**Background**
An operator of shoe last scanning cells serves shoe factories, runs the cells itself and pays for their repairs. It needs a six-axis robot arm with a last holder, which turns a last in front of a fixed scanner inside a closed cabin. Leather dust is always present. A stopped cell idles a whole pattern room.

**Goals**
- Carry 5 kg at the tool face, at least 800 mm from the arm's upright axis.
- Turn every axis at 180°/s, and the last through a full turn each way.
- Return to a taught position within ±0.2 mm, so that views can be merged.
- If power fails at standstill, hold the load after sinking no more than 40 mm at the tool face.
- Let a person push the unpowered, stretched arm sideways with no more than 300 N at the tool face.
- Let one technician replace any failed axis in the cabin within an hour, with hand tools.
- Let the user change lasts without tools.

**Constraints**
- 1,500 arms a year, at a works cost of at most €6,000 each.
- One fitter lifts the arm in: 22 kg at most, with holder and last.
- Supply from the existing control box: 48 V, 200 W on average, and a two-wire serial bus, all in one 7 mm cable.
- Protection to IP54.
- The deck has four M8 threads on a 132 mm circle and two 8 mm dowels 120 mm apart.
- The tool face follows ISO 9409-1-50-4-M6, for the operator's other holders.
- Lasts have an 11 mm blind hole, 34 mm deep, in the top, and weigh about 0.4 kg.
- The maker builds robot arms, with its own turning, milling and bench assembly. It can't weld, and its tooling budget won't pay for separate tooling for every axis.

## Design

**What a stretched arm asks of each axis**

I set the links at 425 and 392.25 mm, with 94.65 mm from each wrist joint's centre to the next. Stretched, the tool face lies 425 + 392.25 + 94.65 = 912 mm from the shoulder axis. As a hard case I put the full 5 kg on top of about 0.8 kg of holder and last: 5.8 × 9.81 × 0.912 = 52 N m. The links roughly double that, so I estimate 101 N m at the shoulder. A tilted wrist can bring the face out to 943 mm, which adds about 2 N m.

The elbow sees about 45 N m by the same reckoning. At wrist 1 the tool face is at most √(94.65² + 82.3²) = 125 mm away, so 5 kg asks 6.2 N m, or about 8 with the links. Wrists 2 and 3 ask less. The base lifts nothing, but its bearing takes the overturning moment. It also swings roughly 10 kg m², which 100 N m brings to full speed in about 0.3 s.

**Two joint sizes, not six**

The elbow needs neither the shoulder's torque nor the wrist's. A middle size would be lighter, but it would need another set of dies, boards and spares. The small joint can't serve there: 5 kg at 487 mm already asks 24 N m, and it gives 11 continuously. So base, shoulder and elbow share one Ø116 joint, and the three wrists share one of Ø75. The cost aim and the tooling budget decide this, and the operator stocks two spares.

Each housing is a T: the barrel holds the drive, and a side port carries the neighbour. Links therefore lie beside each other and can fold far back. Belts from motors in the base would lighten the forearm, but a failed axis would then mean opening several links.

**The drive and its margins**

Merging views rules out backlash, so each joint has a 101:1 strain wave gear with a crossed roller bearing. A planetary gear is cheaper but has play. 180°/s is 30 rpm, so the motor turns at 3,030 rpm; the frameless motors reach 3,100 at 48 V.

| Axes | Load, estimated | Continuous / peak |
|---|---|---|
| Shoulder (base and elbow ask less) | 101 N m | 100 / 150 N m |
| Wrist 1 (wrists 2 and 3 ask less) | 8 N m | 11 / 28 N m |

The large motor gives 1.25 × 101 = 126 N m before losses; at 80% efficiency that is 101. The large gear's bearing is expected to take 258 N m of tilt, to be confirmed with its supplier.

A 17-bit magnetic encoder reads each output. One step is 0.0027°, or 0.04 mm at full reach. A bearing plate centres the gear on the motor, with 0.005 mm of radial play at each of its two pilots.

**A brake that holds, slips and needs little power**

A brake that locks rigidly would pass every blow to the gear, and nobody could push the arm free. I use a steel star, squeezed between two washers on the motor shaft, and a pin that springs into its path. A solenoid withdraws the pin and holds it with 1 W, so six brakes take 6 W of the 200.

The large spring presses with 405 N on two faces at a mean radius of 16.4 mm. Greased, at a friction of 0.12 to 0.15, the star slips at 1.6 to 2.0 N m, which is 161 to 201 N m at the joint. With 0.3 mm of tolerance or wear I expect 131 to 239. The low end still holds the arm. The high end asks 239 / 0.912 = 262 N of someone pushing sideways, before gear losses. At 80% gear efficiency that is about 330, over the limit, so the slip test passes large stacks only up to 1.9 N m, or 192 at the joint. I still size the links for 239.

The star's arms set how far the tool sinks. Six arms let a large joint turn up to 60 / 101 = 0.59°: 9.5 mm from the shoulder and 5 from the elbow. The wrists' four-armed stars add about 3, which makes 17.5 mm. But by then the arm has gathered speed, and the stars slip until it is spent. At 161 N m, or 201 with gear losses, the shoulder sinks another 9.5 × 101 / (201 − 101) = 9.6 mm and the rest about 3, so 30 in all. At the low end of 131, or 164 with gear losses, the shoulder's 9.6 become 15 and the whole 36. Three arms on the large stars would be lighter, but the tool would sink 32 mm before they catch and about 55 in all, over the limit. If the gear loses only a tenth, the low end holds 131 / 0.9 = 146 N m and the 36 become about 42, so the six arms must also be tested with a worn stack.

**Links without welding**

The upper tube is Ø86 with a 4 mm wall, the forearm Ø75 with 3 mm, both drawn 6061. At 239 N m the upper tube's bored end, 3.7 mm thick, sees 13 MPa, and the edge of its pin hole perhaps 40. Stiffness matters more than strength here.

Since the shop can't weld, the tubes are bonded to machined spigots, with 0.1 mm for the adhesive. If all 239 N m came as twist, the upper bond would see about 1.3 MPa, and if all came as bending, about 2.6. A Ø4 coiled spring pin at each end clocks the bond and backs it up.

The elbow piece bends through a right angle from a Ø116 face to a Ø78 mouth. A steel core can't be drawn out of that bend, so it is sand cast in A356.

**Changing a joint from outside**

Bolts reached from inside would mean stripping the joint. Instead, the hexagon screws stand preset in one of the two mating parts. Their heads pass through keyhole tracks in the other, the joint twists home by 8° (11° in the wrists), and a spanner tightens them through the gap. The large gap is 4.85 mm and the heads with washers are 3.6 high. Ten M4 at 4 kN each and a friction of 0.15 grip 10 × 4,000 × 0.15 × 0.051 = 306 N m. A radial M3 screw then enters a notch and stops the joint from twisting back.

A slit PTFE ring and a rubber band close that gap against dust. The caps sit on foam gaskets.

**Wires that twist**

Slip rings would allow endless turning, but they wear and cost more; one turn each way is enough. Two supply wires and the bus pair run through a sleeve on each axis. In a large joint the sleeve is 111 mm long and the wires lie at most 3.3 mm off the axis, so a full turn takes up less than 2 mm of length. The loom is tied at both ends. Its plugs pass the sleeves one after another, through bores of 17 and 10 mm.

**Holding the last**

A split peg, Ø10.94 at its tip, enters the last's 11 mm hole. A knob draws a cone into it, which slopes at 18° to its axis, steep enough to let go by itself. The cone's head lands on the peg after 0.6 mm, so tightening without a last can't overspread the fingers. The peg stands 60 mm off the last axis, which leaves 7.5 mm between the Ø30 knob and the tool flange. A lever clamps the peg at any heading.

**Processes at 1,500 arms a year**

Each housing size is needed 4,500 times. That pays for a die in A380, with cores from the output, cap and port sides, 1 to 2° of draft and 0.5 mm of stock on the machined seats. Caps are moulded in ASA. Flanges, shafts, hubs and bearing plates are turned. Brake stars, washers and carrier plates start as laser-cut blanks; the large stars are cut soft, then sent out to be hardened, and pressed flat as they are tempered. Gears, motors, bearings, seals, encoders and solenoids are bought.

**Assembly and repair**

A joint is built from the output side: stator, shaft, bearing plate, gear, output flange. Then brake, encoders and board follow from the cap side. The arm grows outward from the base plate, and the caps go on once every loom is plugged in, just before the holder. To change a joint, the technician opens its cap and usually a neighbour's, frees the looms and, at each gap, takes out the two rings, backs out the alignment screw, loosens the joining screws and twists the joint off. At each of the upper tube's flanges, the alignment screw and twelve M4 come out from outside.

**Check against the brief**

- Reach: met, 912 mm against 800.
- Payload: within the peak torques by estimate. With holder and last counted in the 5 kg, the stretched shoulder needs about 95 N m against 100 continuous, so its heating is to be tested. With 5 kg on top of them it needs up to 103, too much for long stretched holds. That stays open: the large motor must get stronger, or the operator, whom I have yet to ask, must rule such holds out. With 5 kg on the peg, wrist 1 needs about 12.6 N m against 11, which would take a stronger small gear.
- Speed: to be tested. The motor has only 2% in hand at 48 V, and the voltage drop along the arm under load could use that up. The drop has to be worked out before release; if it passes about 1 V, the motors need a faster winding.
- Full turn of the last: met, the drive allows 360° each way, which takes up about 2 mm of the loom's 5 mm of slack. The elbow can't use its drive's whole range; about 165° from straight, the wrist meets the shoulder.
- Repeatability, IP54 and 200 W average: to be tested.
- Sinking: at risk, to be tested with a worn stack. I estimate 30 mm, and 36 at the low end of the slip, but about 42 if the gear loses only a tenth, over the 40 allowed. So the large brake spring must change: at half the stiffness and the same 405 N, 0.3 mm of wear would leave 146 N m, and the 42 would become about 36. Such a spring's stress is still to be worked out.
- Push: met by estimate, to be tested. At 80% gear efficiency a large stack at the slip test's upper limit asks 1.9 × 101 / (0.8 × 0.912) = 263 N, and still under 300 if the efficiency is only 71%.
- Joint change within an hour: to be tested.
- Last change without tools: met, by the knob.
- Mass: met by estimate, 19.2 kg against 22.
- Supply cable: met, a 7 mm bush and a terminal block for supply, earth and bus.
- Deck: met, four M8 on a 132 mm circle and two 8 mm dowel holes 120 mm apart.
- Tool face: met, four M6 and a 6 mm dowel hole on a 50 mm circle, with a Ø31.5 recess.
- Last hole: met, Ø10.94 in 11 mm, and as drawn the tip and cone reach 33 mm into the 34.
- Cost: not costed, so the €6,000 isn't shown; parts, work and tooling must be priced before release. Two joint sizes, drawn tubes and shared dies serve it.

The brake depends on its grease. Dry, at a friction of 0.3, the large star would slip only at about 400 N m, more than the 284 I expect the gear to survive. So every stack gets a slip test before its hub is bonded. A stop from full speed also strains the struck arm, in the wrists to an estimated 1,200 MPa, where the strip springs back from 1,400. A large star with three arms would see the same, but six give it about 1.6 times the inertia, and so 1,200 × √1.6 = 1,520 MPa. So the large stars are of 56Si7, hardened to 54 HRC, which I expect to spring back from about 1,700. Their brake pins take a blow a quarter harder too, so stars and pins both need testing.

design.py (build123d, millimetres) builds the pieces and their assembly, and ends with product, the parts list, where each made piece names the folder of its shop programs. Its other words: bodies: what moves as one, the first standing still; joins: how the copies of a body hold; joints: a tree, each at 0 in the pose drawn; stops: copies that meet at the end of a range; couples: gears, screws, belts and cables; followers: pushed along until they touch; springs: their two ends; cables: drawn only; order: each copy with the way it comes from, and how far; show: about six seconds of the product at work; stands: false if it is held, hung or bolted down; mounted: what a wall, door or bench holds; part_of: the larger machine; carries: the load of its use; yearly: how many are made in a year; spec: the ratings, loads, sizes and flows of such a product; drives: what moves each axis; tools: tool points with their payload. Part 1 of 3:

FILE: design.py
import math
from collections import defaultdict
from dataclasses import dataclass
from functools import cache

from build123d import *


# ---------------------------------------------------------------- axes and pose
SHOULDER_HEIGHT = 89.2
UPPER_ARM = 425
FOREARM = 392.25
WRIST_OFFSET = 109.15  # axis 1 to axis 5, sideways
TOOL_REACH = 82.3  # axis 5 to the tool face
POSE = {"base": 165, "shoulder": -39, "elbow": 74, "wrist 1": 106, "wrist 2": -88, "wrist 3": 132}
RATIO = 101
JOINT_SPEED = 180

# ---------------------------------------------------------------- common to all six joints
SLANT = 23.5  # slope of the housing's rim under the cap
DRAFT, CORE_DRAFT = 1, 1.5
ROOT = 0.6  # round at the roots of ribs and bosses
STOCK = 0.5  # machining stock of the die castings
EDGE = 0.4  # lead-in chamfers
FIT, PORT_FIT = 0.02, 0.05  # play of a pilot, and of one in a milled seat, on the radius
GEAR_FIT, GEAR_ROOM = 0.005, 0.15  # play of the two pilots that centre the gear on the motor, and the room round its rim, on the radius
TRACK_UNDER = 0.05  # the seals' tracks lie under the press seats, so that cam and bearing pass without touching them
SEAT_OVER, CAM_OVER = 0.006, 0.015  # press of the motor shaft in its bearings and in the gear's cam, on the radius
CAP_WALL = 2
BEAD_OUT, BEAD_HIGH = 1.6, 5
CAP_GAP = 0.8
GASKET, GASKET_SQUEEZED = 2.5, 1.7  # foam, in a rebate of the cap
RING_SQUEEZE, RING_STRETCH = 0.1, 0.1  # of the flat ring (40 Shore A), across the gap and over the sliding ring
SLIDING_LIP, SLIDING_PLAY, SLIDING_SLIT = 0.6, 0.4, 0.4
POCKET_R = 3.3  # round the cap's screw heads
LABEL_FROM, LABEL_SPAN, LABEL_HIGH, LABEL_PROUD = 136, 30, 22, 0.3
PAD, PILOT_DEEP, NOTCH_DEEP = 4, 5, 3  # a flange's pilot, its seat in a port, and the notch in it
KEY_AT, KEY_D = 3, 3  # the alignment screw, which enters a notch in that pilot: its distance from the port's face, and its size
GEAR_PILOT = 1.5
PLATE_SPIGOT, PLATE_PILOT, SEAL_LIP, BEARING_LIP = 3, 1.4, 0.8, 1.5
CORD, CORD_GROOVE, CORD_DEEP, CORD_PLAY = 1, 1.5, 0.75, 0.05  # the gear's O-rings, squeezed by a quarter in grooves that they fill to 70%
SLEEVE_COLLAR, SLEEVE_SEAT = 1.5, 0.3
GREASE_ANGLE = 22.5  # the grease screw sits in the output flange and is reached with the next link off, not through that link's wall
# Heights above the deck, which is the seat of the brake spring
STAR_AT, STAR_T = 7, 1
STAR_POCKET = {"Large": 2, "Small": 1.5}  # diameter of the grease pockets in a brake star
WASHER_T, BRAKE_WAVE_T, BEARING_WAVE_T, WAVE_PRESS = 1, 2.5, 1.3, 0.1  # the last: how far a wave spring is drawn into each face
TURN_GAP = 0.02  # between the nested turns of a wave spring
KEYWAY, KEYWAY_DEEP, KEY_PLAY = 3, 0.8, 0.2
HUB_AT = STAR_AT + STAR_T + WASHER_T + BRAKE_WAVE_T
DISC_AT, DISC_T, HUB_TOP, SHAFT_END, OPTICAL_T = 15.5, 0.6, 16.3, 19.2, 3
CARRIER_AT, CARRIER_T, POST_AT = 20, 4, 22
MAGNET_AT, MAGNET_T, MAGNET_WIDE, MAGNETIC_T = 25, 2, 4, 3.5
BOARD_AT, BOARD_T = 30, 1.6
# Brake pin, spring and solenoid
PIN_GUIDE, PIN_MOUTH, PIN_R, PIN_COLLAR_R, PIN_COLLAR_T, PIN_TIP, PIN_TOP = 4, 0.3, 1.94, 5.5, 2, -9, 18
BRAKE_STROKE, PIN_BOSS_R = 2.5, 4
SPRING_OD, SPRING_WIRE, SPRING_COILS, SPRING_FREE = 5.4, 0.32, 6, 10.5  # 0.54 N as fitted, 0.88 N with the brake open; pin and plunger weigh 0.08
SPRING_FITTED = STAR_AT + (STAR_T - PIN_COLLAR_T) / 2
SOLENOID = (11, 14, 15)
SOLENOID_SCREWS, SOLENOID_INSET, PLUNGER_R, PUSH_ROD_R, PUSH_ROD_HOLE = 11, 1, 2.5, 2, 5.2
READER_SCREWS, READER_PEG = 11, 3  # between the two screws of an encoder's reader, and the peg that locates it
LINES_PER_INCH, TRACK_INSET = 180, 2  # of the optical reader and of both discs, and their track's distance from the rim
READER_ASIDE = 32  # each reader's angle from the notch that its cable takes
SLEEVE_BEARING_W, SLEEVE_FLANGE = 4, (0.75, 0.8)
# The guard that keeps the wires off the brake star: foot, height, width and wall; its screws; the tie that grips the wires on it
GUARD, GUARD_SCREWS, GUARD_SCREW_AT = (10, 16, 24, 1.5), 9, 6.5
TIE_AT, TIE_SPAN, TIE_HOLE, TIE_ROOM, TIE = 6.5, 18, 3, 2.4, (1, 2.5)
# The post on the carrier, which bridges the magnet ring, rises through the board and holds the twisting loom clear of the sleeve
LOOM_POST_ANGLE, LOOM_POST_WIDE, LOOM_POST_WALL, LOOM_POST_FOOT = 90, 5, 2, 1.5
LOOM_POST_FACE, LOOM_POST_RISER, LOOM_POST_SCREWS, LOOM_POST_END = 3.1, 14.5, (19, 23.2), 25.5  # from the joint's axis
LOOM_POST_BRIDGE, LOOM_POST_TIE, LOOM_POST_TOP, LOOM_POST_NOTCH = 3.5, 14.5, 17, 0.5  # above the carrier; the last: depth of the tie's notch


def sin(degrees):
    return math.sin(math.radians(degrees))


def cos(degrees):
    return math.cos(math.radians(degrees))


def tan(degrees):
    return math.tan(math.radians(degrees))


def polar(radius, angle, z=0):
    return radius * cos(angle), radius * sin(angle), z


@dataclass(frozen=True)
class Joint:
    """Sizes of a joint. Its axis is z, with the cap above and the output below; the side port's axis is x."""
    name: str
    radius: float
    spacing: float  # from the port's axis to the axis of the joint that the output carries
    port: float  # port face
    end: float  # end of the housing, at the output
    rim: float  # height of the sloping rim on the axis
    top: float  # crown of the cap, on the axis
    crown: tuple  # its radius, and how it leans away from the port
    cap_edge: float
    cap_draft: float
    blends: tuple  # between port and barrel: at the sides, under the cap, at the output
    flange: float  # bright rim of the output flange
    rings: tuple  # walls of the flat ring and the sliding ring
    screw: int  # joining screws
    screw_long: int
    circle: float
    port_angles: tuple
    track_angles: tuple
    twist: float
    key_angle: float  # of the alignment screw
    key_long: int
    posts: tuple  # cap screws: angle, floor of the pocket
    post_circle: float
    # What the housing hides
    pilot: float
    room: float
    port_room: float
    window: tuple  # half width, top
    boss: float
    port_boss: float
    floor: float
    rib_top: float
    gear_angles: tuple
    gear_face: float
    gear_pilot: float
    o_rings: tuple  # inside diameters: under the circular spline, and on the flexspline's brim
    spline_r: float
    spline_h: float
    spline_circle: float
    output_angles: tuple
    output_screw_long: int
    race_r: float
    ring_r: float
    ring_h: float
    flex_r: float
    brim: float
    plate: float
    gear_screw_long: int
    stator_r: float
    stack: float
    winding: float
    gap_r: float
    rotor_bore: float
    tube_wall: float
    shaft_r: float
    seat_r: float
    bore_r: float
    bearing_r: float
    bearing_w: float
    seal_wall: float
    seal_w: float
    sleeve_r: float
    sleeve_bore: float
    sleeve_bearing_r: float
    deck: float
    pin_circle: float
    pin_angle: float
    arms: int  # of the brake star
    arm: tuple  # width at the root and at the tip, and the round at the root
    clip: tuple  # groove radius, thickness
    washer_r: float
    brake_wave: tuple  # strip, turns, waves, how much higher when free, newtons
    bearing_wave: tuple
    disc_r: float
    register: tuple  # the posts' milled flanks, which centre the carrier: radius, and down to where
    board_r: float
    notch: tuple  # cable notch of the board: where it begins, half width
    sensor_way: float
    wire: float

    @property
    def out(self):
        return self.port - self.spacing

    @property
    def shoulder(self):
        return self.gear_face + self.spline_h + self.ring_h + self.brim + self.plate

    @property
    def stack_top(self):
        return self.shoulder + 1 + self.winding + self.stack

    @property
    def rear(self):
        return self.stack_top + self.winding + 1

    @property
    def bearing_top(self):
        return self.rear + self.bearing_w + BEARING_WAVE_T

    @property
    def rim_plane(self):
        return Plane(origin=(0, 0, self.rim), x_dir=(cos(SLANT), 0, sin(SLANT)), z_dir=(-sin(SLANT), 0, cos(SLANT)))

    @property
    def port_plane(self):
        return Plane(origin=(self.port, 0, 0), x_dir=(0, 0, 1), z_dir=(1, 0, 0))


def every(step, first=0):
    return tuple(first + k * step for k in range(round(360 / step)))


LARGE = Joint(
    "Large", radius=58, spacing=135.85, port=67, end=-60.5, rim=33, top=66.5, crown=(380, 11), cap_edge=7.5, cap_draft=1, blends=(22, 4, 2), flange=3.5, rings=(1.8, 0.6),
    screw=4, screw_long=12, circle=51, port_angles=every(30), track_angles=tuple(a for a in every(30) if a % 180), twist=8, key_angle=345, key_long=16,
    posts=((45, 59.6), (135, 50.6), (225, 50.6), (315, 59.6)), post_circle=49.5,
    pilot=47, room=54.5, port_room=54.5, window=(24, 36), boss=4.2, port_boss=3.7, floor=4, rib_top=-11, gear_angles=every(30, 15),
    gear_face=-62, gear_pilot=32.2, o_rings=(66, 93), spline_r=42.5, spline_h=10, spline_circle=38.5, output_angles=every(22.5), output_screw_long=12, race_r=45.5, ring_r=55, ring_h=20.7, flex_r=31.5, brim=3.3, plate=3, gear_screw_long=35,
    stator_r=35, stack=18, winding=5, gap_r=25.5, rotor_bore=20, tube_wall=3,
    shaft_r=15, seat_r=14, bore_r=12, bearing_r=21, bearing_w=7, seal_wall=3.5, seal_w=4, sleeve_r=10, sleeve_bore=8.5, sleeve_bearing_r=13.5,
    deck=11, pin_circle=40, pin_angle=90, arms=6, arm=(7.2, 1.9, 10), clip=(13.3, 1.5), washer_r=18.5, brake_wave=(0.45, 4, 3, 1.6, 405), bearing_wave=(0.45, 2, 4, 1.6, 165),
    disc_r=25, register=(46, 19.5), board_r=53.5, notch=(43, 21), sensor_way=-90, wire=2.4)
SMALL = Joint(
    "Small", radius=37.5, spacing=94.65, port=45.5, end=-43.4, rim=21.3, top=54.5, crown=(900, 1), cap_edge=7, cap_draft=2, blends=(15, 4, 4), flange=2, rings=(1.4, 0.5),
    screw=3, screw_long=8, circle=32, port_angles=every(45, 22.5), track_angles=every(45, 22.5), twist=11, key_angle=0, key_long=12,
    posts=((60, 47.6), (180, 47.6), (300, 47.6)), post_circle=30.5,
    pilot=29, room=35, port_room=35, window=(15, 21), boss=3.4, port_boss=3, floor=3, rib_top=-8.5, gear_angles=every(30),
    gear_face=-44.5, gear_pilot=18, o_rings=(37, 57), spline_r=25, spline_h=6, spline_circle=22, output_angles=every(45, 22.5), output_screw_long=8, race_r=27.5, ring_r=35, ring_h=15.1, flex_r=17.8, brim=2.4, plate=2, gear_screw_long=25,
    stator_r=25, stack=8, winding=4, gap_r=17.5, rotor_bore=13, tube_wall=2.5,
    shaft_r=8.5, seat_r=8, bore_r=6.5, bearing_r=13, bearing_w=5, seal_wall=3, seal_w=3, sleeve_r=6, sleeve_bore=5, sleeve_bearing_r=9,
    deck=2, pin_circle=28, pin_angle=120, arms=4, arm=(4, 2, 3), clip=(7.6, 1), washer_r=12, brake_wave=(0.15, 6, 3, 1.6, 96), bearing_wave=(0.18, 3, 4, 1.4, 75),
    disc_r=17, register=(27, 5), board_r=34, notch=(26, 13), sensor_way=-132, wire=1.8)
CLEARANCE = {2: 2.4, 3: 3.4, 4: 4.5, 5: 5.5, 6: 6.6, 8: 8.5}
PITCH = {2: 0.4, 3: 0.5, 4: 0.7, 5: 0.8, 6: 1, 8: 1.25}
HEAD = {2: 3.8, 3: 5.5, 4: 7, 6: 10, 8: 13}  # ISO 4762
HEXAGON = {3: (5.5, 2, 7, 0.5), 4: (7, 2.8, 9, 0.8)}  # ISO 10644: across flats, head, washer and its thickness
PORT_HOLE = {3: 7.6, 4: 10.7}  # depth of the ports' tapped holes
GEAR_HOLE = {3: 7.5, 4: 10.3}
POST_HOLE = 7
LEAD_SLOT, LEAD_SLOT_ANGLE = 12, {"Large": -15, "Small": -16}  # way out for the motor's leads
# Plugged sockets on the boards: x, y, turn, then depth, width and height
POWER_SOCKET, BUS_SOCKET = {"Large": (24, 13.6, 5.2), "Small": (17.3, 9.7, 7.4)}, (7.2, 5.8, 4.4)
# A loom's plugs alone: length beyond the header, width and height. They pass the cable sleeves (17 and 10) one after the other
POWER_PLUG, BUS_PLUG, POWER_PITCH, BUS_WIRE = {"Large": (9, 10.2, 5.2), "Small": (7.4, 6.9, 6)}, (2.2, 3.8, 4.2), {"Large": 5, "Small": 3}, 1.6
# From a supply header's back to its pins; and its large holes in the board (the pins, or the peg): how far ahead of the pins, across, diameter
POWER_PINS, POWER_HOLES = {"Large": 1.8, "Small": 1}, {"Large": ((0, 2.5, 1.9), (0, -2.5, 1.9)), "Small": ((4.3, 0, 3),)}
SOCKETS = {
    "Large": {"bore": (-24, 0, 0, *POWER_SOCKET["Large"]), "port": (27, 13, 0, *POWER_SOCKET["Large"]), "bore bus": (0, -14.5, 90, *BUS_SOCKET), "port bus": (37.5, 2, 0, *BUS_SOCKET), "motor": (23, -11, 0, 22, 17.2, 11),
              "encoder": (*polar(38.5, LARGE.sensor_way)[:2], LARGE.sensor_way, 4, 12, 5), "brake": (0, 26, 90, 4, 4, 5)},
    "Small": {"bore": (-16, 0, 0, *POWER_SOCKET["Small"]), "port": (15.5, 9, 0, *POWER_SOCKET["Small"]), "bore bus": (0, -11, 90, *BUS_SOCKET), "port bus": (21, 0, 0, *BUS_SOCKET), "motor": (17.5, -9.5, 0, 5.8, 9.9, 9.8),
              "encoder": (*polar(19.5, SMALL.sensor_way)[:2], SMALL.sensor_way, 4, 12, 5), "brake": (*polar(16, SMALL.pin_angle)[:2], SMALL.pin_angle, 4, 4, 5)},
}

# ---------------------------------------------------------------- base plate: four M8 on a 132 circle
BASE_R, BASE_T, BASE_SEAT, BASE_CIRCLE, BASE_BLEND = 74.5, 14, 10, 66, 3
BASE_TOP = SHOULDER_HEIGHT + LARGE.out
BASE_BOLTS = every(90, 45)
BASE_POCKET_R, BASE_POCKET_OPEN = 7.5, 60
DECK = 10  # the mounting face lies this far above the tips of the four screws
BASE_FLOOR = 3.5
BASE_DOWELS, BASE_DOWEL_ANGLES, BASE_DOWEL_D, BASE_DOWEL_DEEP = 60, (90, 270), 8, 9
CABLE_D, CABLE_Z, CABLE_HOLE = 7, 7.2, 9.5
TERMINAL_X, TERMINAL, TERMINAL_SCREWS, TERMINAL_EAR = 26, (28, 18, 9), 25, 3

# ---------------------------------------------------------------- tubes and elbow piece
UPPER_R, FORE_R = 43, 37.5
UPPER_WALL, FORE_WALL, BOND, SIZING = 4, 3, 0.1, 0.3  # the last: how much the tubes' ends are bored out
UPPER_SPIGOT_R, FORE_SPIGOT_R = UPPER_R - UPPER_WALL + SIZING - BOND, FORE_R - FORE_WALL + SIZING - BOND
TUBE_FLANGE_T, TUBE_SEAT, TUBE_COLLAR_H, TUBE_BLEND = 4.5, 3, 4.5, 4
TUBE_SPIGOT, TUBE_BORE = 25, 35
UPPER_START = LARGE.port + TUBE_FLANGE_T + TUBE_COLLAR_H
UPPER_LONG = UPPER_ARM - 2 * UPPER_START
BOND_GROOVE, BOND_GROOVE_DEEP, BOND_GROOVE_AT = 5, 1.2, 16  # carries the adhesive into the tube
BOND_PIN, BOND_PIN_AT = 4, 7  # a spring pin clocks each bond and backs it up
BOND_PIN_LONG, BOND_PIN_WALL = 8, 0.75  # it gives where the drilled holes of tube and spigot are a tenth or two apart
ELBOW_FACE = LARGE.spacing + SMALL.spacing - WRIST_OFFSET + LARGE.out  # above the forearm's axis
ELBOW_RIM, ELBOW_MOUTH, ELBOW_MOUTH_R = 6, 62, 39
ELBOW_WALL, ELBOW_RING, ELBOW_BORE, ELBOW_SPIGOT, ELBOW_STOCK = 5.5, 14, 29, 25, 2
FORE_COLLAR, FORE_NECK = 2, 24
FORE_SPIGOT, FORE_BORE = 22, (20, 31)
FORE_LONG = FOREARM - ELBOW_MOUTH - SMALL.spacing - SMALL.end - FORE_COLLAR

# ---------------------------------------------------------------- tool flange: ISO 9409-1-50-4-M6
TOOL_FACE_R, TOOL_STEP, TOOL_RECESS_R, TOOL_RECESS, TOOL_CIRCLE, TOOL_DOWEL = 31.5, 6.5, 15.75, 6.2, 25, 6
TOOL_BOLTS = every(90, 45)
TOOL_BLEND, TOOL_SEAM_AT, TOOL_SEAM, TOOL_SEAM_DEEP = 1.5, 8, 0.5, 0.25  # the seam round the flange is a turned line
TOOL_HOLE, TOOL_DOWEL_DEEP, TOOL_FLOOR = 12.5, 7, -67
TOOL_SOCKET_Z, TOOL_FLAT, TOOL_FLAT_WIDE, TOOL_FLAT_LONG = -62, 35, 26, 15
TOOL_BOARD_R, TOOL_BOARD_FLAT, TOOL_BOARD_SCREWS, TOOL_BOARD_ANGLES, TOOL_SPACER = 25, 19, 20, (90, 270), 3
TOOL_SOCKETS = {"loom": (-14.5, 0, 0, *POWER_SOCKET["Small"]), "bus": (0, -10.5, 90, *BUS_SOCKET), "tool": (12, 0, 0, 5, 10, 3)}
TOOL_TIE = (14.5, -10.5)  # a hole in the board: the loom's tie goes through it and round the flat edge

# ---------------------------------------------------------------- last holder, from the tool face outward
HOLDER_ANGLE, HOLDER_T, HOLDER_BAR, HOLDER_BOSS, HOLDER_LUG, HOLDER_END, HOLDER_SLIT = 135, 15, 26, 16, 20, 87, 1.6
HOLDER_SPIGOT, DOWEL_SEAT = 4, TOOL_DOWEL - 0.02
PEG_X, CLAMP_X, CLAMP_FACE = 60, 78, 14
PEG_R, PEG_COLLAR_R, PEG_COLLAR_H, PEG_STEP, PEG_TIP_R = 9, 14, 5, 57, 5.5
PEG_END, PEG_BORE, PEG_SLIT, PEG_SLIT_LONG, PEG_PLAY = 92, 2.75, 1.6, 28, 0.03
PEG_MOUTH_R, PEG_MOUTH_EDGE, CONE_SLOPE, CONE_IN = 4.15, 0.3, 18, 3.5  # steep enough to let go by itself; the last: how far the cone lies in the peg
CONE_TRAVEL, CONE_HEAD_R, CONE_HEAD_T = 0.6, 5.2, 3.4  # its head lands on the peg's tip when the fingers have spread 0.2 (270 MPa, where C45 bears 410)
NIB_D, NIB_LONG, NIB_AT = 1.5, 10, 16  # a cross pin that runs in the peg's slit and keeps the rod from turning
KNOB_R, KNOB_H, KNOB_HUB_R, KNOB_HUB_H, KNOB_GAP = 15, 11, 10, 10, 0.3
ROD_OUT = 32
ROD_THREADS = (40, 10)  # for the knob and for the cone
LEVER_SHANK, LEVER_HUB, LEVER_HUB_R, LEVER_LONG, LEVER_ANGLE = 11, 17, 8.5, 63, 12
LAST_HEADING = -8
# The last from heel to toe: place along it, its top, its sole, and half its width
LAST_ROWS = [(-45, 75, 99, 3), (-42, 69, 116, 11), (-36, 65, 133, 18), (-26, 61, 143, 24), (-13, 56, 143, 28), (2, 52, 139, 30), (18, 44, 132, 30), (36, 39, 124, 30), (54, 49, 119, 31),
             (73, 60, 119, 33), (92, 73, 124, 36), (110, 83, 128, 38), (126, 79, 127, 38), (141, 69, 122, 35), (155, 61, 111, 29), (167, 56, 96, 22), (177, 53, 79, 14), (184, 51, 65, 7), (187, 50, 59, 3)]
LAST_TOP = [(-55, 80), (-6, 66), (16, 56), (24, 51), (40, 35)]
LAST_SECTION = [(0, 0), (0.36, 0.14), (0.66, 0.45), (1, 0.8), (0.72, 0.975), (0, 1)]  # share of the half width, share of the height


# ================================================================ helpers
def around(radius, angles, z=0):
    return [Rot(0, 0, a) * Pos(radius, 0, z) for a in angles]


def broken(outline):
    """The corners of a turned outline; a third number chamfers that corner."""
    points = []
    for k, (r, z, *size) in enumerate(outline):
        for other in (outline[k - 1], outline[(k + 1) % len(outline)]) if size else [None]:
            share = size[0] / math.dist((r, z), other[:2]) if other else 0
            points.append((r + share * (other[0] - r), z + share * (other[1] - z)) if other else (r, z))
    return points


def spin(outline, mode=Mode.ADD, rounds=()):
    """Revolves an outline of (radius, z) about z; rounds: (number of a corner, its radius)."""
    with BuildSketch(Plane.XZ) as half:
        with BuildLine():
            Polyline(*broken(outline), close=True)
        make_face()
        for k, radius in rounds:
            fillet(half.vertices().sort_by_distance((*outline[k][:2], 0))[0], radius)
    revolve(half.sketch, Axis.Z, mode=mode)


def ring(inner, outer, low, high, edge=0, mode=Mode.ADD):
    corner = (edge,) if edge else ()
    spin([(inner, low, *corner * bool(inner)), (outer, low, *corner), (outer, high, *corner), (inner, high, *corner * bool(inner))], mode)


def bore(places, diameter, low, high):
    """Holes along z of each place, from low to high."""
    with Locations(*[place * Pos(0, 0, (low + high) / 2) for place in places]):
        Cylinder(diameter / 2, abs(high - low), mode=Mode.SUBTRACT)


def block(place, size, mode=Mode.ADD):
    with Locations(place):
        Box(*size, align=(Align.CENTER, Align.CENTER, Align.MIN), mode=mode)


def radial(radius, angle, z):
    """A place on a round face, whose z points outward."""
    return Rot(0, 0, angle) * Pos(radius, 0, z) * Rot(0, 90, 0)


def plain_ring(inner, outer, low, high, edge=0):
    with BuildPart() as piece:
        ring(inner, outer, low, high, edge)
    return piece.part


def rib(inner, outer, half, top, foot, draft):
    """A drafted rib along x, round at its inner end and square at its outer one; the sizes hold at its top."""
    with BuildPart() as piece:
        for z in (foot, top):
            more = (top - z) * tan(draft)
            with BuildSketch(Plane.XY.offset(z)):
                with BuildLine():
                    Polyline((inner, half + more), (outer + more, half + more), (outer + more, -half - more), (inner, -half - more))
                    ThreePointArc((inner, -half - more), (inner - half - more, 0), (inner, half + more))
                make_face()
        loft(ruled=True)
    return piece.part


# ================================================================ joint housing
def tee(s, low, high, port):
    """Barrel and port of one diameter, flowing into each other: tightly at the crotches, broadly at the sides."""
    r, (side, upper, lower) = s.radius, s.blends
    with BuildPart() as barrel:
        with Locations((0, 0, low)):
            Cylinder(r, high - low, rotation=(0, 0, 180), align=(Align.CENTER, Align.CENTER, Align.MIN))
        with BuildSketch(Plane.XZ):
            Polygon((0, -side), (2 * r, side - 2 * (r + lower)), (2 * r, 2 * (r + upper) - side), (0, side), align=None)
        extrude(amount=2 * r, both=True, mode=Mode.SUBTRACT)
    with BuildPart() as branch:
        with BuildSketch(Plane.XZ):
            Polygon((side, 0), (2 * (r + lower) - side, -2 * r), (2 * (r + upper) - side, 2 * r), align=None)
        extrude(amount=2 * r, both=True)
        Cylinder(r, 2 * port, rotation=(0, 90, 0), mode=Mode.INTERSECT)
    faces = [*barrel.faces().filter_by(GeomType.CYLINDER), *barrel.faces().filter_by(Plane.XY), *branch.faces().filter_by(GeomType.CYLINDER), *branch.faces().filter_by(Plane.YZ)]
    arc = (1, math.sqrt(0.5), 1)
    for y in (r, -r):
        flat = [Edge.make_line((0, y, -side), (0, y, side))]
        for up, crotch in ((1, upper), (-1, lower)):
            net = [[(w, across, up * (w + blend)), (w, across, up * w), (w + blend, across, up * w)] for w, across, blend in ((0, y, side), (r, y, crotch), (r, 0, crotch))]
            faces.append(Face.make_bezier_surface(net, [[a * b for b in arc] for a in arc]))
            flat.append(Edge.make_bezier(*net[0], weights=list(arc)))
        faces.append(Face(Wire(flat)))
    return Solid(Shell(faces)).fix()


def housing_bore(s):
    """Seats of gear, stator and rear bearing, from the output inward."""
    return [(s.ring_r + GEAR_ROOM, s.end, EDGE), (s.ring_r + GEAR_ROOM, s.shoulder), (s.stator_r + 0.03, s.shoulder, EDGE), (s.stator_r + 0.03, s.stack_top), (s.stator_r - 1.2, s.stack_top), (s.stator_r - 1.2, s.rear),
            (s.bearing_r, s.rear, EDGE), (s.bearing_r, s.bearing_top), (s.bearing_r - 2, s.bearing_top), (s.bearing_r - 2, s.bearing_top + BEARING_LIP)]


def room_radius(s, z):
    return s.room - (s.rim + s.radius * tan(SLANT) - z) * tan(DRAFT)


@cache
def gear_core(s, low):
    """The hollow on the output's side, as cast."""
    steps, outline = housing_bore(s), [(0, low), (s.radius, low), (s.radius, s.end - STOCK)]
    for k in range(0, len(steps), 2):
        (r, start, *_), (_, stop) = steps[k], steps[k + 1]
        start, stop = start - STOCK, stop - STOCK * (k < len(steps) - 2)
        outline += [(r - STOCK, start), (r - STOCK - (stop - start) * tan(CORE_DRAFT), stop)]
    with BuildPart() as core:
        spin(outline + [(0, outline[-1][1])], rounds=[(k, ROOT) for k in range(4, len(outline) - 1, 2)])
    return core.part


@cache
def motor_core(s, high, spare=0):
    """The hollow under the cap, as cast: round the stator's tube, the ribs of the gear screws, the posts and the brake pin's boss. spare: more metal on the posts."""
    floor, wall, hub = s.shoulder + s.floor, s.deck - 0.5, s.bearing_top + BEARING_LIP
    tube, lean, boss = s.stator_r + s.tube_wall, tan(CORE_DRAFT), s.boss - 0.3 + spare
    near = s.stator_r + s.boss + 0.5 if s is SMALL else s.circle
    with BuildPart() as core:
        ring(0, s.radius + 6, -s.radius / 2, high)
        split(bisect_by=s.rim_plane, keep=Keep.TOP)
        spin([(0, hub), (s.bearing_r + 2.5, hub), (s.bearing_r + 2.7, wall), (tube - 0.8, wall), (tube - 0.8 + (wall - floor) * lean, floor), (room_radius(s, floor), floor), (room_radius(s, s.top), s.top), (0, s.top)],
             rounds=((1, 1), (2, 1), (3, 2), (4, 1), (5, 1)))
        posts = [angle for angle, _ in s.posts]  # those on the low side stand out above the rim, inside the cap
        add([Rot(0, 0, a) * rib(s.post_circle - 1.5 * (s is SMALL), s.radius - (CAP_WALL + 1.1 if cos(a) < 0 else 2), boss, s.deck + POST_AT, floor - 1.2, DRAFT) for a in posts], mode=Mode.SUBTRACT)
        if s is LARGE:
            fillet(core.edges(Select.NEW), ROOT)
        add([Rot(0, 0, a) * rib(near, s.radius - 1.5, s.boss, s.rib_top, floor - 1, CORE_DRAFT) for a in s.gear_angles if a not in posts], mode=Mode.SUBTRACT)
        fillet(core.edges(Select.NEW), ROOT)
        add(Rot(0, 0, s.pin_angle + 180) * rib(-s.pin_circle, 1 - s.stator_r, PIN_BOSS_R, s.deck, floor - 1.4, DRAFT), mode=Mode.SUBTRACT)
    return core.part


@cache
def port_core(s, far):
    """The port's hollow, as cast, between the bosses of its screws, and the window that lets the cables into the barrel."""
    deep, (half, top), lean = s.port - 0.46 * s.radius, s.window, tan(DRAFT)
    with BuildPart() as mouth:
        spin([(0, STOCK), (s.port_room, STOCK), (s.port_room - deep * lean, -deep), (0, -deep)])
        add([Rot(0, 0, a) * rib(s.pilot - STOCK + s.port_boss, s.radius + 2, s.port_boss, STOCK + 1, -deep - 1, DRAFT) for a in (*s.port_angles, s.key_angle)], mode=Mode.SUBTRACT)
        fillet([edge for edge in mouth.edges(Select.NEW) if edge.bounding_box().size.Z > deep / 2], ROOT)
        ring(0, s.radius, STOCK, far - s.port)
    with BuildPart() as window:
        with BuildSketch(Plane.YZ.offset(s.port)):
            with Locations((0, (top + s.rib_top + 2) / 2)):
                RectangleRounded(2 * half, top - s.rib_top - 2, 5)
        extrude(amount=-deep, taper=2)
        spin([(0, s.end), (room_radius(s, s.end), s.end), (room_radius(s, s.top), s.top), (0, s.top)], Mode.SUBTRACT)
    with BuildPart() as core:
        add(s.port_plane.location * mouth.part)
        ring(0, s.radius + 0.2, -2 * s.radius, 2 * s.radius, mode=Mode.SUBTRACT)
        add(window.part)
    return core.part


@cache
def housing_casting(s):
    with BuildPart() as casting:
        add(tee(s, s.end - STOCK, s.top, s.port + STOCK))
        add(motor_core(s, s.top + 10), mode=Mode.SUBTRACT)
        add(gear_core(s, s.end - 10), mode=Mode.SUBTRACT)
        add(port_core(s, s.port + 10), mode=Mode.SUBTRACT)
    return casting.part


def lead_slot(s):
    """From which radius to which, and down to where, the stator's tube is opened for the leads."""
    return s.stator_r - 3, s.stator_r + s.tube_wall, s.rear - 2.5


def key_place(s, face=0):
    """Of the alignment screw, in a port whose face lies at that height."""
    return radial(s.radius, s.key_angle, face - KEY_AT)


def key_hole(s, place):
    bore([place], KEY_D, s.pilot - s.radius - 1, 1)


def pin_place(s):
    return around(s.pin_circle, [s.pin_angle], s.deck)[0]


PIN_HOLE = BRAKE_STROKE - PIN_TIP + 0.5


def housing(s):
    steps, (inner, outer, low), flank, foot = housing_bore(s), lead_slot(s), s.register[0], s.deck + s.register[1]
    with BuildPart() as piece:
        add(housing_casting(s))
        spin([(0, s.end - 2), (s.radius + 2, s.end - 2), (s.radius + 2, s.end), *steps, (0, steps[-1][1])], Mode.SUBTRACT)
        with BuildPart(mode=Mode.PRIVATE) as seat:
            spin([(0, 2), (s.radius + 2, 2), (s.radius + 2, 0), (s.pilot, 0, EDGE), (s.pilot, -PILOT_DEEP), (0, -PILOT_DEEP)])
        add(s.port_plane.location * seat.part, mode=Mode.SUBTRACT)
        bore([s.port_plane.location * p for p in around(s.circle, s.port_angles)], s.screw, -PORT_HOLE[s.screw], 0)
        bore(around(s.circle, s.gear_angles, s.shoulder), s.screw, 0, GEAR_HOLE[s.screw])
        key_hole(s, s.port_plane.location * key_place(s))
        bore(around(s.post_circle, [a for a, _ in s.posts], s.deck + POST_AT), 3, -POST_HOLE, 0)
        spin([(0, foot), (flank, foot), (flank, s.deck + POST_AT - EDGE), (flank + 2 * EDGE, s.deck + POST_AT + EDGE), (0, s.deck + POST_AT + EDGE)], Mode.SUBTRACT)
        with BuildPart(mode=Mode.PRIVATE) as guide:
            spin([(0, -PIN_HOLE), (PIN_GUIDE / 2, -PIN_HOLE), (PIN_GUIDE / 2, -PIN_MOUTH), (PIN_GUIDE / 2 + 2 * PIN_MOUTH, PIN_MOUTH), (0, PIN_MOUTH)])
        add(pin_place(s) * guide.part, mode=Mode.SUBTRACT)
        with BuildSketch(Plane.XY.offset(low)):
            with Locations(*around((inner + outer) / 2, [LEAD_SLOT_ANGLE[s.name]])):
                SlotCenterToCenter(outer - inner, LEAD_SLOT)
        extrude(amount=s.deck - low, mode=Mode.SUBTRACT)
    return piece.part


# ================================================================ cap
def cap_seat(s):
    return s.rim_plane.offset(CAP_GAP)


def cap_radius(s, z):
    return s.radius - (z - s.rim + s.radius * tan(SLANT)) * tan(s.cap_draft)


def dome(s, inset):
    (radius, lean), low, high = s.crown, s.rim - s.radius * tan(SLANT) - 4, s.top + 20
    with BuildPart() as body:
        spin([(0, low), (cap_radius(s, low) - inset, low), (cap_radius(s, high) - inset, high), (0, high)])
        with Locations(Pos(radius * sin(lean), 0, s.top - radius * cos(lean)) * Rot(90, 0, 0) * Rot(0, 0, -90)):
            Sphere(radius - inset, mode=Mode.INTERSECT)
        fillet(body.faces().filter_by(GeomType.SPHERE).edges(), s.cap_edge - inset)
    return body.part


@cache
def cap_outside(s):
    """The cap's outer body: dome, bead and screw pockets."""
    low, lowest = s.rim - s.radius * tan(SLANT) - 4, s.rim - s.radius * tan(SLANT)
    with BuildPart() as bead:
        spin([(0, low), (s.radius + BEAD_OUT + 0.3, low), (s.radius + BEAD_OUT + 0.3 - (s.top + 10 - low) * tan(0.6), s.top + 10), (0, s.top + 10)])
        split(bisect_by=cap_seat(s).offset(BEAD_HIGH), keep=Keep.BOTTOM)
        fillet(bead.faces().sort_by(Axis.Z)[-1].edges(), 1.2)
    with BuildPart() as cap:
        add(dome(s, 0))
        add(bead.part)
        if s is SMALL:  # label field and rib on the tall side
            for start, span, high in ((LABEL_FROM, LABEL_SPAN, lowest + LABEL_HIGH), (178.5, 3, s.top - s.cap_edge - 2)):
                with BuildSketch(Plane.XZ.rotated((0, 0, start))):
                    Polygon((s.radius - 1.5, lowest), (s.radius + LABEL_PROUD, lowest), (cap_radius(s, high) + LABEL_PROUD, high), (s.radius - 1.5, high), align=None)
                revolve(axis=Axis.Z, revolution_arc=span)
        for angle, floor in s.posts:
            add(Rot(0, 0, angle) * Pos(0, 0, floor) * Rot(180, 0, 0) * rib(s.post_circle, s.radius + 3, POCKET_R, 0, floor - s.top - 9, 2), mode=Mode.SUBTRACT)
        split(bisect_by=cap_seat(s), keep=Keep.TOP)
    return cap.part


@cache
def cap_room(s):
    """The hollow in the cap, with the gasket's rebate and the screws' holes."""
    with BuildPart() as rebate:
        ring(0, gasket_radii(s)[1] + 0.05, s.rim - s.radius * tan(SLANT) - 4, s.top)
        split(bisect_by=s.rim_plane.offset(GASKET_SQUEEZED), keep=Keep.BOTTOM)
    with BuildPart() as room:
        add(dome(s, CAP_WALL))
        for angle, floor in [post for post in s.posts if post[0] <= 180]:
            add(Rot(0, 0, angle) * Pos(0, 0, floor - CAP_WALL) * Rot(180, 0, 0) * rib(s.post_circle, s.radius + 3, POCKET_R + 1.7, 0, floor - s.top - 11, 2), mode=Mode.SUBTRACT)
            fillet(room.edges(Select.NEW), ROOT)
        split(bisect_by=Plane.XZ, keep=Keep.BOTTOM)
        mirror(about=Plane.XZ)
        add(rebate.part)
        for angle, floor in s.posts:
            with Locations(*around(s.post_circle, [angle], floor - CAP_WALL / 2)):
                Cylinder(CLEARANCE[3] / 2, CAP_WALL)
    return room.part


def cap(s):
    with BuildPart() as piece:
        add(cap_outside(s))
        add(cap_room(s), mode=Mode.SUBTRACT)
    return piece.part


def gasket_radii(s):
    return s.radius - 2.6, s.radius + 0.4


def gasket(s):
    inner, outer = gasket_radii(s)
    with BuildPart() as piece:
        with BuildSketch():
            Ellipse(outer / cos(SLANT), outer)
            Ellipse(inner / cos(SLANT), inner, mode=Mode.SUBTRACT)
        extrude(amount=GASKET)
    return piece.part


# ================================================================ turned pieces of a joint but for the flange's rim
def keyhole(s):
    return HEXAGON[s.screw][2] + 0.5


def tracks(s):
    """Twist-lock tracks: a screw's head passes the round end, and the joint is turned until the screw meets the other."""
    with BuildSketch(Plane.XY.offset(s.out + s.flange)) as slots:
        for angle in s.track_angles:
            SlotArc(Edge.make_circle(s.circle, start_angle=angle, end_angle=angle + s.twist), s.screw + 0.4)
    extrude(slots.sketch, amount=-s.flange, mode=Mode.SUBTRACT)
    bore(around(s.circle, [a + s.twist for a in s.track_angles]), keyhole(s), s.out - PAD, s.out + s.flange)


def notch_span(s):
    """Between which radii the middle of the notch runs."""
    return s.radius - s.key_long - 0.2, s.pilot + 2


def key_notch(s, face):
    """In a flange's pilot. The alignment screw enters it once the joint is twisted home, clocks the flange and keeps it from twisting back."""
    inner, outer = notch_span(s)
    with BuildSketch(Plane.XY.offset(face - PAD)) as notch:
        with Locations(*around((inner + outer) / 2, [s.key_angle])):
            SlotCenterToCenter(outer - inner, KEY_D)
    extrude(notch.sketch, amount=NOTCH_DEEP, mode=Mode.SUBTRACT)


def cord_groove(diameter):
    """Inner and outer radius of the groove for an O-ring of this inside diameter."""
    outer = diameter / 2 + CORD + CORD_PLAY
    return outer - CORD_GROOVE, outer


def seal_floor(s):
    return s.gear_face + GEAR_PILOT - s.seal_w


def grease_circle(s):
    return (s.seat_r + s.seal_wall + s.gear_pilot) / 2


def screw_seat(s):
    return s.gear_face + 1.5 * s.screw - s.output_screw_long


def output_flange_outline(s):
    """Outside and bore, each from the low end upward."""
    low, high = s.out - PAD, s.gear_face + GEAR_PILOT
    outside = [(s.pilot - PORT_FIT, low, EDGE), (s.pilot - PORT_FIT, s.out), (s.radius, s.out, 0.3), (s.radius, s.out + s.flange, 0.3), (s.spline_r + 0.5, s.out + s.flange), (s.spline_r + 0.5, s.gear_face),
               (s.gear_pilot - FIT, s.gear_face), (s.gear_pilot - FIT, high, EDGE)]
    seat, collar = s.sleeve_r + SLEEVE_SEAT, low + SLEEVE_COLLAR
    return outside, [(seat + 2.2, low, EDGE), (seat + 2.2, collar), (seat, collar, EDGE), (seat, seal_floor(s)), (s.seat_r + s.seal_wall, seal_floor(s)), (s.seat_r + s.seal_wall, high, EDGE)]


def turned(outline, blends=()):
    """blends: (number of an inside corner of the outside, its radius)."""
    spin(outline[0] + outline[1][::-1], rounds=blends)


def output_flange(s):
    with BuildPart() as piece:
        turned(output_flange_outline(s))
        ring(*cord_groove(s.o_rings[0]), s.gear_face - CORD_DEEP, s.gear_face, mode=Mode.SUBTRACT)
        tracks(s)
        key_notch(s, s.out)
        bore(around(s.spline_circle, s.output_angles), CLEARANCE[s.screw], s.out - PAD, s.gear_face + GEAR_PILOT)
        bore(around(s.spline_circle, s.output_angles), HEAD[s.screw] + 0.5, s.out - PAD, screw_seat(s))
        bore(around(grease_circle(s), [GREASE_ANGLE]), 3, s.out - PAD, s.gear_face + GEAR_PILOT)
    return piece.part


def motor_seal_top(s):
    return s.shoulder - s.bearing_w - 0.3


def plate_pilot(s):
    return s.race_r + 0.3 - GEAR_FIT


def bearing_plate_outline(s):
    """Its spigot sits in the stator's bore and its pilot in the flexspline's brim, so that the cam runs within 0.02 of the gear's axis."""
    seat, floor, back, high = s.shoulder - s.bearing_w, motor_seal_top(s) - s.seal_w, s.shoulder - s.plate, s.shoulder + PLATE_SPIGOT
    low, hub, pilot, spigot, seal = floor - SEAL_LIP, s.bearing_r + 3, plate_pilot(s), s.stator_r + 0.03 - GEAR_FIT, s.shaft_r + s.seal_wall
    outside = [(hub, low, EDGE), (hub, back - PLATE_PILOT), (pilot, back - PLATE_PILOT, 0.3), (pilot, back), (s.ring_r, back, 0.3), (s.ring_r, s.shoulder, EDGE), (spigot, s.shoulder), (spigot, high, 0.3)]
    return outside, [(seal - 1.2, low), (seal - 1.2, floor), (seal, floor), (seal, seat, 0.3), (s.bearing_r, seat), (s.bearing_r, s.shoulder, EDGE), (s.stator_r - 1.5, s.shoulder), (s.stator_r - 1.5, high)]


def bearing_plate(s):
    with BuildPart() as piece:
        turned(bearing_plate_outline(s))
        ring(*cord_groove(s.o_rings[1]), s.shoulder - s.plate, s.shoulder - s.plate + CORD_DEEP, mode=Mode.SUBTRACT)
        bore(around(s.circle, s.gear_angles), CLEARANCE[s.screw], s.shoulder - s.plate, s.shoulder)
    return piece.part


def rotor_span(s):
    return s.stack_top - s.stack - 2, s.stack_top + 2


def cam_span(s):
    return s.gear_face + 2, s.gear_face + 2 + s.spline_h


def clip_groove(s):
    """The wave spring presses the encoder's hub against the circlip, and that against the groove's upper flank."""
    return s.deck + HUB_TOP - 0.1, s.deck + HUB_TOP + s.clip[1]


def ledge(s):
    return s.deck + STAR_AT - WASHER_T


def shaft_outline(s):
    low, high, (rotor_low, rotor_high), step, seat = seal_floor(s) + 0.5, s.deck + SHAFT_END, rotor_span(s), s.shaft_r + 1.3, s.shaft_r + SEAT_OVER
    outside = [(s.seat_r + CAM_OVER, low, EDGE), (s.seat_r + CAM_OVER, cam_span(s)[1]), (seat, cam_span(s)[1], 0.2), (seat, s.shoulder), (step, s.shoulder), (step, rotor_low - 1.5), (s.rotor_bore + 1.5, rotor_low - 1.5),
               (s.rotor_bore + 1.5, rotor_low), (s.rotor_bore - 0.03, rotor_low), (s.rotor_bore - 0.03, rotor_high, EDGE), (step, rotor_high), (step, s.rear), (seat, s.rear),
               (seat, ledge(s), 0.1), (s.seat_r - FIT, ledge(s)), (s.seat_r - FIT, high, EDGE)]
    return outside, [(s.bore_r, low, 0.3), (s.bore_r, high, 0.3)]


def seal_tracks(s):
    """Radius, low end and high end."""
    return (s.seat_r - TRACK_UNDER, seal_floor(s) + 0.5, cam_span(s)[0]), (s.shaft_r - TRACK_UNDER, cam_span(s)[1], s.shoulder - s.bearing_w)


def motor_shaft(s):
    long = s.deck + SHAFT_END - ledge(s)
    with BuildPart() as piece:
        turned(shaft_outline(s))
        for radius, low, high in seal_tracks(s):
            ring(radius, radius + 1, low, high, mode=Mode.SUBTRACT)
        ring(s.clip[0], s.shaft_r, *clip_groove(s), mode=Mode.SUBTRACT)
        with BuildSketch(Plane.YZ.offset(s.seat_r - KEYWAY_DEEP)):  # for the tabs of the friction washers
            with Locations((0, ledge(s) + long / 2)):
                SlotCenterToCenter(long, KEYWAY, rotation=90)
        extrude(amount=2, mode=Mode.SUBTRACT)
    return piece.part


def magnet_bore(s):
    return s.sleeve_r - 0.2


def sleeve_outline(s):
    """Bonded into the output flange; its other end runs in the carrier's bearing, next to the magnet ring."""
    low, high, seat, journal = s.out - PAD, s.deck + MAGNET_AT + MAGNET_T, s.sleeve_r + SLEEVE_SEAT, s.sleeve_r - 0.01
    outside = [(seat + 2, low, EDGE), (seat + 2, low + SLEEVE_COLLAR), (seat - FIT, low + SLEEVE_COLLAR), (seat - FIT, seal_floor(s) - 1), (journal, seal_floor(s)), (journal, s.deck + MAGNET_AT),
               (magnet_bore(s) - 0.01, s.deck + MAGNET_AT), (magnet_bore(s) - 0.01, high, 0.2)]
    return outside, [(s.sleeve_bore, low, EDGE), (s.sleeve_bore, high, 0.3)]


def disc_bore(s):
    return s.seat_r + 2.5


def hub_outline(s):
    """Bonded on the shaft, so that the disc keeps its zero when the brake catches. It backs the brake's wave spring, whose thrust the circlip takes."""
    low, face, high = s.deck + HUB_AT, s.deck + DISC_AT, s.deck + HUB_TOP
    return [(s.washer_r + 1, low, EDGE), (s.washer_r + 1, face), (disc_bore(s) - FIT, face), (disc_bore(s) - FIT, high, 0.2)], [(s.seat_r, low, EDGE), (s.seat_r, high)]


def turned_piece(outline):
    with BuildPart() as piece:
        turned(outline)
    return piece.part

def brake_pin_outline():
    """Guided by its lower end alone; the solenoid's plunger only bears on its top."""
    collar = SPRING_FITTED
    return [(PIN_R, PIN_TIP, 0.4), (PIN_R, collar), (PIN_COLLAR_R, collar, 0.2), (PIN_COLLAR_R, collar + PIN_COLLAR_T, 0.2), (PIN_R, collar + PIN_COLLAR_T), (PIN_R, PIN_TOP, 0.4)], [(0, PIN_TIP), (0, PIN_TOP)]


# ================================================================ flat pieces of a joint
@cache
def star_sketch(s):
    """Light, with arms that taper like springs. If the pin springs up at full speed, the struck arm takes the star's own energy at about 1520 MPa (large) or 1200 (small); the large star, hardened to 54 HRC, springs back from about 1700, the small one from 1400."""
    tip, (root, end, blend) = s.pin_circle - 3, s.arm
    with BuildSketch() as star:
        Circle(s.washer_r)
        with PolarLocations(0, s.arms, start_angle=s.pin_angle + 180 / s.arms):
            Polygon((s.washer_r - 1, -root / 2), (tip, -end / 2), (tip, end / 2), (s.washer_r - 1, root / 2), align=None)
        fillet([v for v in star.vertices() if abs(math.hypot(v.X, v.Y) - s.washer_r) < 0.01 and abs(v.Y) > 0.01], blend)
        fillet([v for v in star.vertices() if math.hypot(v.X, v.Y) > tip - 1], 0.5)
        Circle(s.seat_r + 0.1, mode=Mode.SUBTRACT)
        # Grease pockets, midway between the arms: the washers shut them, and each slip wets the faces anew.
        with PolarLocations((s.seat_r + s.washer_r) / 2, s.arms, start_angle=s.pin_angle):
            Circle(STAR_POCKET[s.name] / 2, mode=Mode.SUBTRACT)
    return star.sketch


@cache
def washer_sketch(s):
    """Its tab lies in the shaft's keyway, so that only the star's two faces slip."""
    with BuildSketch() as washer:
        Circle(s.washer_r)
        Circle(s.seat_r + 0.1, mode=Mode.SUBTRACT)
        with Locations((s.seat_r - KEYWAY_DEEP + KEY_PLAY, 0)):
            Rectangle(2, KEYWAY - KEY_PLAY, align=(Align.MIN, Align.CENTER))
    return washer.sketch


def disc_lines(s):
    """Both discs have the reader's line density at their track."""
    return round(2 * math.pi * (s.disc_r - TRACK_INSET) * LINES_PER_INCH / 25.4)


def optical_place(s):
    return around(s.disc_r - TRACK_INSET, [s.sensor_way + READER_ASIDE], s.deck + CARRIER_AT)[0]


def magnetic_place(s):
    return around(magnet_bore(s) + MAGNET_WIDE + 3.4, [s.sensor_way - READER_ASIDE], s.deck + CARRIER_AT + CARRIER_T)[0]


def solenoid_place(s):
    return around(s.pin_circle - SOLENOID_INSET, [s.pin_angle], s.deck + CARRIER_AT + CARRIER_T)[0]


def pair(place, apart):
    return [place * Pos(0, side * apart / 2, 0) for side in (1, -1)]


def guard_face(s):
    return s.notch[0] + 2


def guard_place(s):
    return Pos(guard_face(s), 0, s.deck + CARRIER_AT) * Rot(0, 180, 0)


def guard_screws(z=0):
    return pair(Pos(GUARD_SCREW_AT, 0, z), GUARD_SCREWS)


def tie_holes():
    return pair(Pos(0, 0, TIE_AT) * Rot(0, -90, 0), TIE_SPAN)


def loom_post_place(s):
    return around(0, [LOOM_POST_ANGLE], s.deck + CARRIER_AT + CARRIER_T)[0]


def loom_post_screws(z=0):
    return [Pos(x, 0, z) for x in LOOM_POST_SCREWS]


def carrier_threads(s):
    """For the wire guard and the loom post."""
    return on_carrier([guard_place(s) * p for p in guard_screws()] + [loom_post_place(s) * p for p in loom_post_screws()], 0)


def on_carrier(places, z):
    return [Pos(p.position.X, p.position.Y, z) for p in places]


def carrier_screws(s):
    """Those that go in from below, and those from above."""
    return pair(solenoid_place(s), SOLENOID_SCREWS) + pair(magnetic_place(s), READER_SCREWS), pair(optical_place(s), READER_SCREWS)


def carrier_seat(s):
    """Radii for the sleeve's bearing, which is too thin to be pressed, and for its flange."""
    return s.sleeve_bearing_r + 0.01, s.sleeve_bearing_r + SLEEVE_FLANGE[0] + 0.15


@cache
def carrier_sketch(s):
    """The blank, with stock in the bearing's seat."""
    arms = [(a, s.post_circle + 3.6, 7) for a, _ in s.posts] + [(s.pin_angle, s.pin_circle + 4, SOLENOID[1] + 4), (0, guard_face(s) - GUARD[3] - 1, GUARD_SCREWS + 7), (LOOM_POST_ANGLE, LOOM_POST_END + 0.5, 14)]
    with BuildSketch() as plate:
        Circle(s.disc_r + 4)
        for angle, reach, wide in arms:
            with Locations(*around(reach / 2, [angle])):
                RectangleRounded(reach, wide, 2.5)
        Circle(s.sleeve_bearing_r - 0.4, mode=Mode.SUBTRACT)
    return plate.sketch


def carrier_plate(s):
    """Centred between the housing's posts. The sleeve's bearing and the readers' pegs sit in it, which fixes the encoders' gaps."""
    step, (below, above), (seat, recess) = POST_AT - CARRIER_AT, carrier_screws(s), carrier_seat(s)
    with BuildPart() as piece:
        extrude(carrier_sketch(s), amount=CARRIER_T)
        ring(s.register[0] - FIT, s.radius, 0, step, mode=Mode.SUBTRACT)
        ring(0, seat, 0, CARRIER_T, mode=Mode.SUBTRACT)
        ring(0, recess, CARRIER_T - SLEEVE_FLANGE[1], CARRIER_T, mode=Mode.SUBTRACT)
        bore(around(s.post_circle, [a for a, _ in s.posts]), CLEARANCE[3], 0, CARRIER_T)
        bore(on_carrier([solenoid_place(s)], 0), PUSH_ROD_HOLE, 0, CARRIER_T)
        bore(on_carrier([optical_place(s), magnetic_place(s)], 0), READER_PEG, 0, CARRIER_T)
        bore(on_carrier(below + above, 0), CLEARANCE[2], 0, CARRIER_T)
        bore(on_carrier(below, 0) + on_carrier(above, step), HEAD[2] + 0.4, 0, step)
        bore(carrier_threads(s), 2, 0, CARRIER_T)
    return piece.part


def make_wire_guard():
    foot, high, wide, wall = GUARD
    with BuildPart() as piece:
        with BuildSketch(Plane.XZ):
            Polygon((0, 0), (foot, 0), (foot, wall), (wall, wall), (wall, high), (0, high), align=None)
        extrude(amount=wide / 2, both=True)
        bore(guard_screws(), CLEARANCE[2], 0, wall)
        bore(tie_holes(), TIE_HOLE, -wall, 0)
    return piece.part


@cache
def loom_post_blank():
    wall, face, riser, bridge, notch = LOOM_POST_WALL, LOOM_POST_FACE, LOOM_POST_RISER, LOOM_POST_BRIDGE, TIE[1] + 0.2
    with BuildPart() as blank:
        with BuildSketch(Plane.XZ) as side:
            Polygon((riser, 0), (LOOM_POST_END, 0), (LOOM_POST_END, LOOM_POST_FOOT), (riser + wall, LOOM_POST_FOOT), (riser + wall, bridge + wall), (face + wall, bridge + wall),
                    (face + wall, LOOM_POST_TOP), (face, LOOM_POST_TOP), (face, bridge), (riser, bridge), align=None)
            fillet([v for v in side.vertices() if v.Y > 0 and v.X < LOOM_POST_END], 0.5)
            with Locations((face + wall, LOOM_POST_TIE)):
                Rectangle(2 * LOOM_POST_NOTCH, notch, mode=Mode.SUBTRACT)
        extrude(amount=LOOM_POST_WIDE / 2, both=True)
    return blank.part


def make_loom_post():
    with BuildPart() as piece:
        add(loom_post_blank())
        bore(loom_post_screws(), CLEARANCE[2], 0, LOOM_POST_FOOT)
    return piece.part


def cable_tie(start, stop, across, side):
    """Pulled tight about z, round what lies from x = start to stop and is so wide; its head stands on that side."""
    thick, wide = TIE
    with BuildPart() as piece:
        with BuildSketch():
            with Locations(((start + stop) / 2, 0)):
                RectangleRounded(stop - start + 2 * thick, across + 2 * thick, thick)
                Rectangle(stop - start, across, mode=Mode.SUBTRACT)
        extrude(amount=wide / 2, both=True)
        head = (stop if side > 0 else start) + side * (thick + 0.75)
        block(Pos(head, 0, -2), (2.5, 4, 4))
        block(Pos(head + side * thick, 0, -wide / 2), (2.5, 2 * thick, wide), Mode.SUBTRACT)  # the pawl's window
    return piece.part


def make_cable_tie():
    return cable_tie(-TIE_ROOM, GUARD[3], TIE_SPAN - TIE[0], -1)


def post_tie(wire):
    """Round the post and the loom's three wires, which lie side by side on its face."""
    return cable_tie(LOOM_POST_FACE - wire, LOOM_POST_FACE + LOOM_POST_WALL - LOOM_POST_NOTCH, 2 * wire + BUS_WIRE, 1)


TOOL_TIE_WIDE = TOOL_BOARD_FLAT - TOOL_TIE[0] - TIE[0] / 2


def make_tool_tie():
    """Round the board's edge and the loom, whose bus pair lies on the two power wires."""
    return cable_tie(-BOARD_T, SMALL.wire + BUS_WIRE - 0.3, TOOL_TIE_WIDE, 1)


@cache
def board_sketch(s):
    with BuildSketch() as board:
        Circle(s.board_r)
        for angle, start, half in ((0, *s.notch), (s.pin_angle, s.pin_circle - SOLENOID_INSET - SOLENOID[0] / 2 - 1, SOLENOID[1] / 2 + 1), (s.sensor_way, s.board_r - 8.3, 5)):
            with Locations(*around(start + 15, [angle])):
                RectangleRounded(30, 2 * half, 1.5, mode=Mode.SUBTRACT)
        with Locations(*around(s.post_circle, [a for a, _ in s.posts])):
            Circle(1.6, mode=Mode.SUBTRACT)
        Circle(s.sleeve_bore + 1, mode=Mode.SUBTRACT)
    return board.sketch


def flat_piece(sketch, thickness):
    with BuildPart() as piece:
        extrude(sketch, amount=thickness)
    return piece.part


def board_piece(sketch, name, *headers):
    with BuildPart() as piece:
        extrude(sketch, amount=BOARD_T)
        for ahead, across, d in POWER_HOLES[name]:
            bore([Pos(x - depth / 2 + POWER_PINS[name] + ahead, y + across) for x, y, _, depth, *_ in headers], d, 0, BOARD_T)
    return piece.part


def drive_board(s):
    return board_piece(board_sketch(s), s.name, SOCKETS[s.name]["bore"], SOCKETS[s.name]["port"])


def ring_gap(s):
    return s.end - s.out - s.flange


def flat_ring_sizes(s):
    """Inner radius, outer radius and free width. It stands still on the output flange and presses the sliding ring's lip on the housing, with 120 or 60 N."""
    outer = s.radius - RING_STRETCH
    return outer - s.rings[0], outer, round((ring_gap(s) - SLIDING_LIP) / (1 - RING_SQUEEZE), 1)


def flat_ring(s):
    inner, outer, wide = flat_ring_sizes(s)
    return plain_ring(inner, outer, 0, wide)


def sliding_ring_outline(s):
    """An angle: its leg covers the screws and carries the flat ring, and its lip takes all the sliding."""
    leg, outer, high = s.radius - s.rings[0], s.radius - RING_STRETCH, ring_gap(s) - SLIDING_PLAY
    return [(leg, 0), (leg, high - SLIDING_LIP), (outer, high - SLIDING_LIP), (outer, high)], [(leg - s.rings[1], 0), (leg - s.rings[1], high)]


def sliding_ring(s):
    """Slit, so that it opens to go in and to come out; the flat ring holds it shut."""
    with BuildPart() as piece:
        turned(sliding_ring_outline(s))
        block(Pos(0, s.radius, 0), (SLIDING_SLIT, 8, ring_gap(s)), Mode.SUBTRACT)
    return piece.part


# ================================================================ bought parts of a joint
def gear_outer_ring(s):
    low, middle = s.gear_face + s.spline_h, s.gear_face + s.spline_h + s.ring_h / 2
    with BuildPart() as piece:
        spin([(s.race_r + 0.3, low), (s.ring_r - FIT, low, EDGE), (s.ring_r - FIT, low + s.ring_h), (s.race_r + 0.3, low + s.ring_h), (s.race_r + 0.3, middle + 1.8), (s.race_r + 2.1, middle), (s.race_r + 0.3, middle - 1.8)])
        bore(around(s.circle, s.gear_angles), CLEARANCE[s.screw], low, low + s.ring_h)
    return piece.part


def gear_flexspline(s):
    low, brim, wall = cam_span(s)[0], s.shoulder - s.plate - s.brim, s.flex_r / 40
    with BuildPart() as piece:
        spin([(s.flex_r - wall, low), (s.flex_r + 0.3, low), (s.flex_r + 0.3, cam_span(s)[1]), (s.flex_r, cam_span(s)[1]), (s.flex_r, brim),
              (s.ring_r - FIT, brim), (s.ring_r - FIT, brim + s.brim), (s.race_r + 0.3, brim + s.brim), (s.race_r + 0.3, brim + wall), (s.flex_r - wall, brim + wall)])
        bore(around(s.circle, s.gear_angles), CLEARANCE[s.screw], brim, brim + s.brim)
    return piece.part
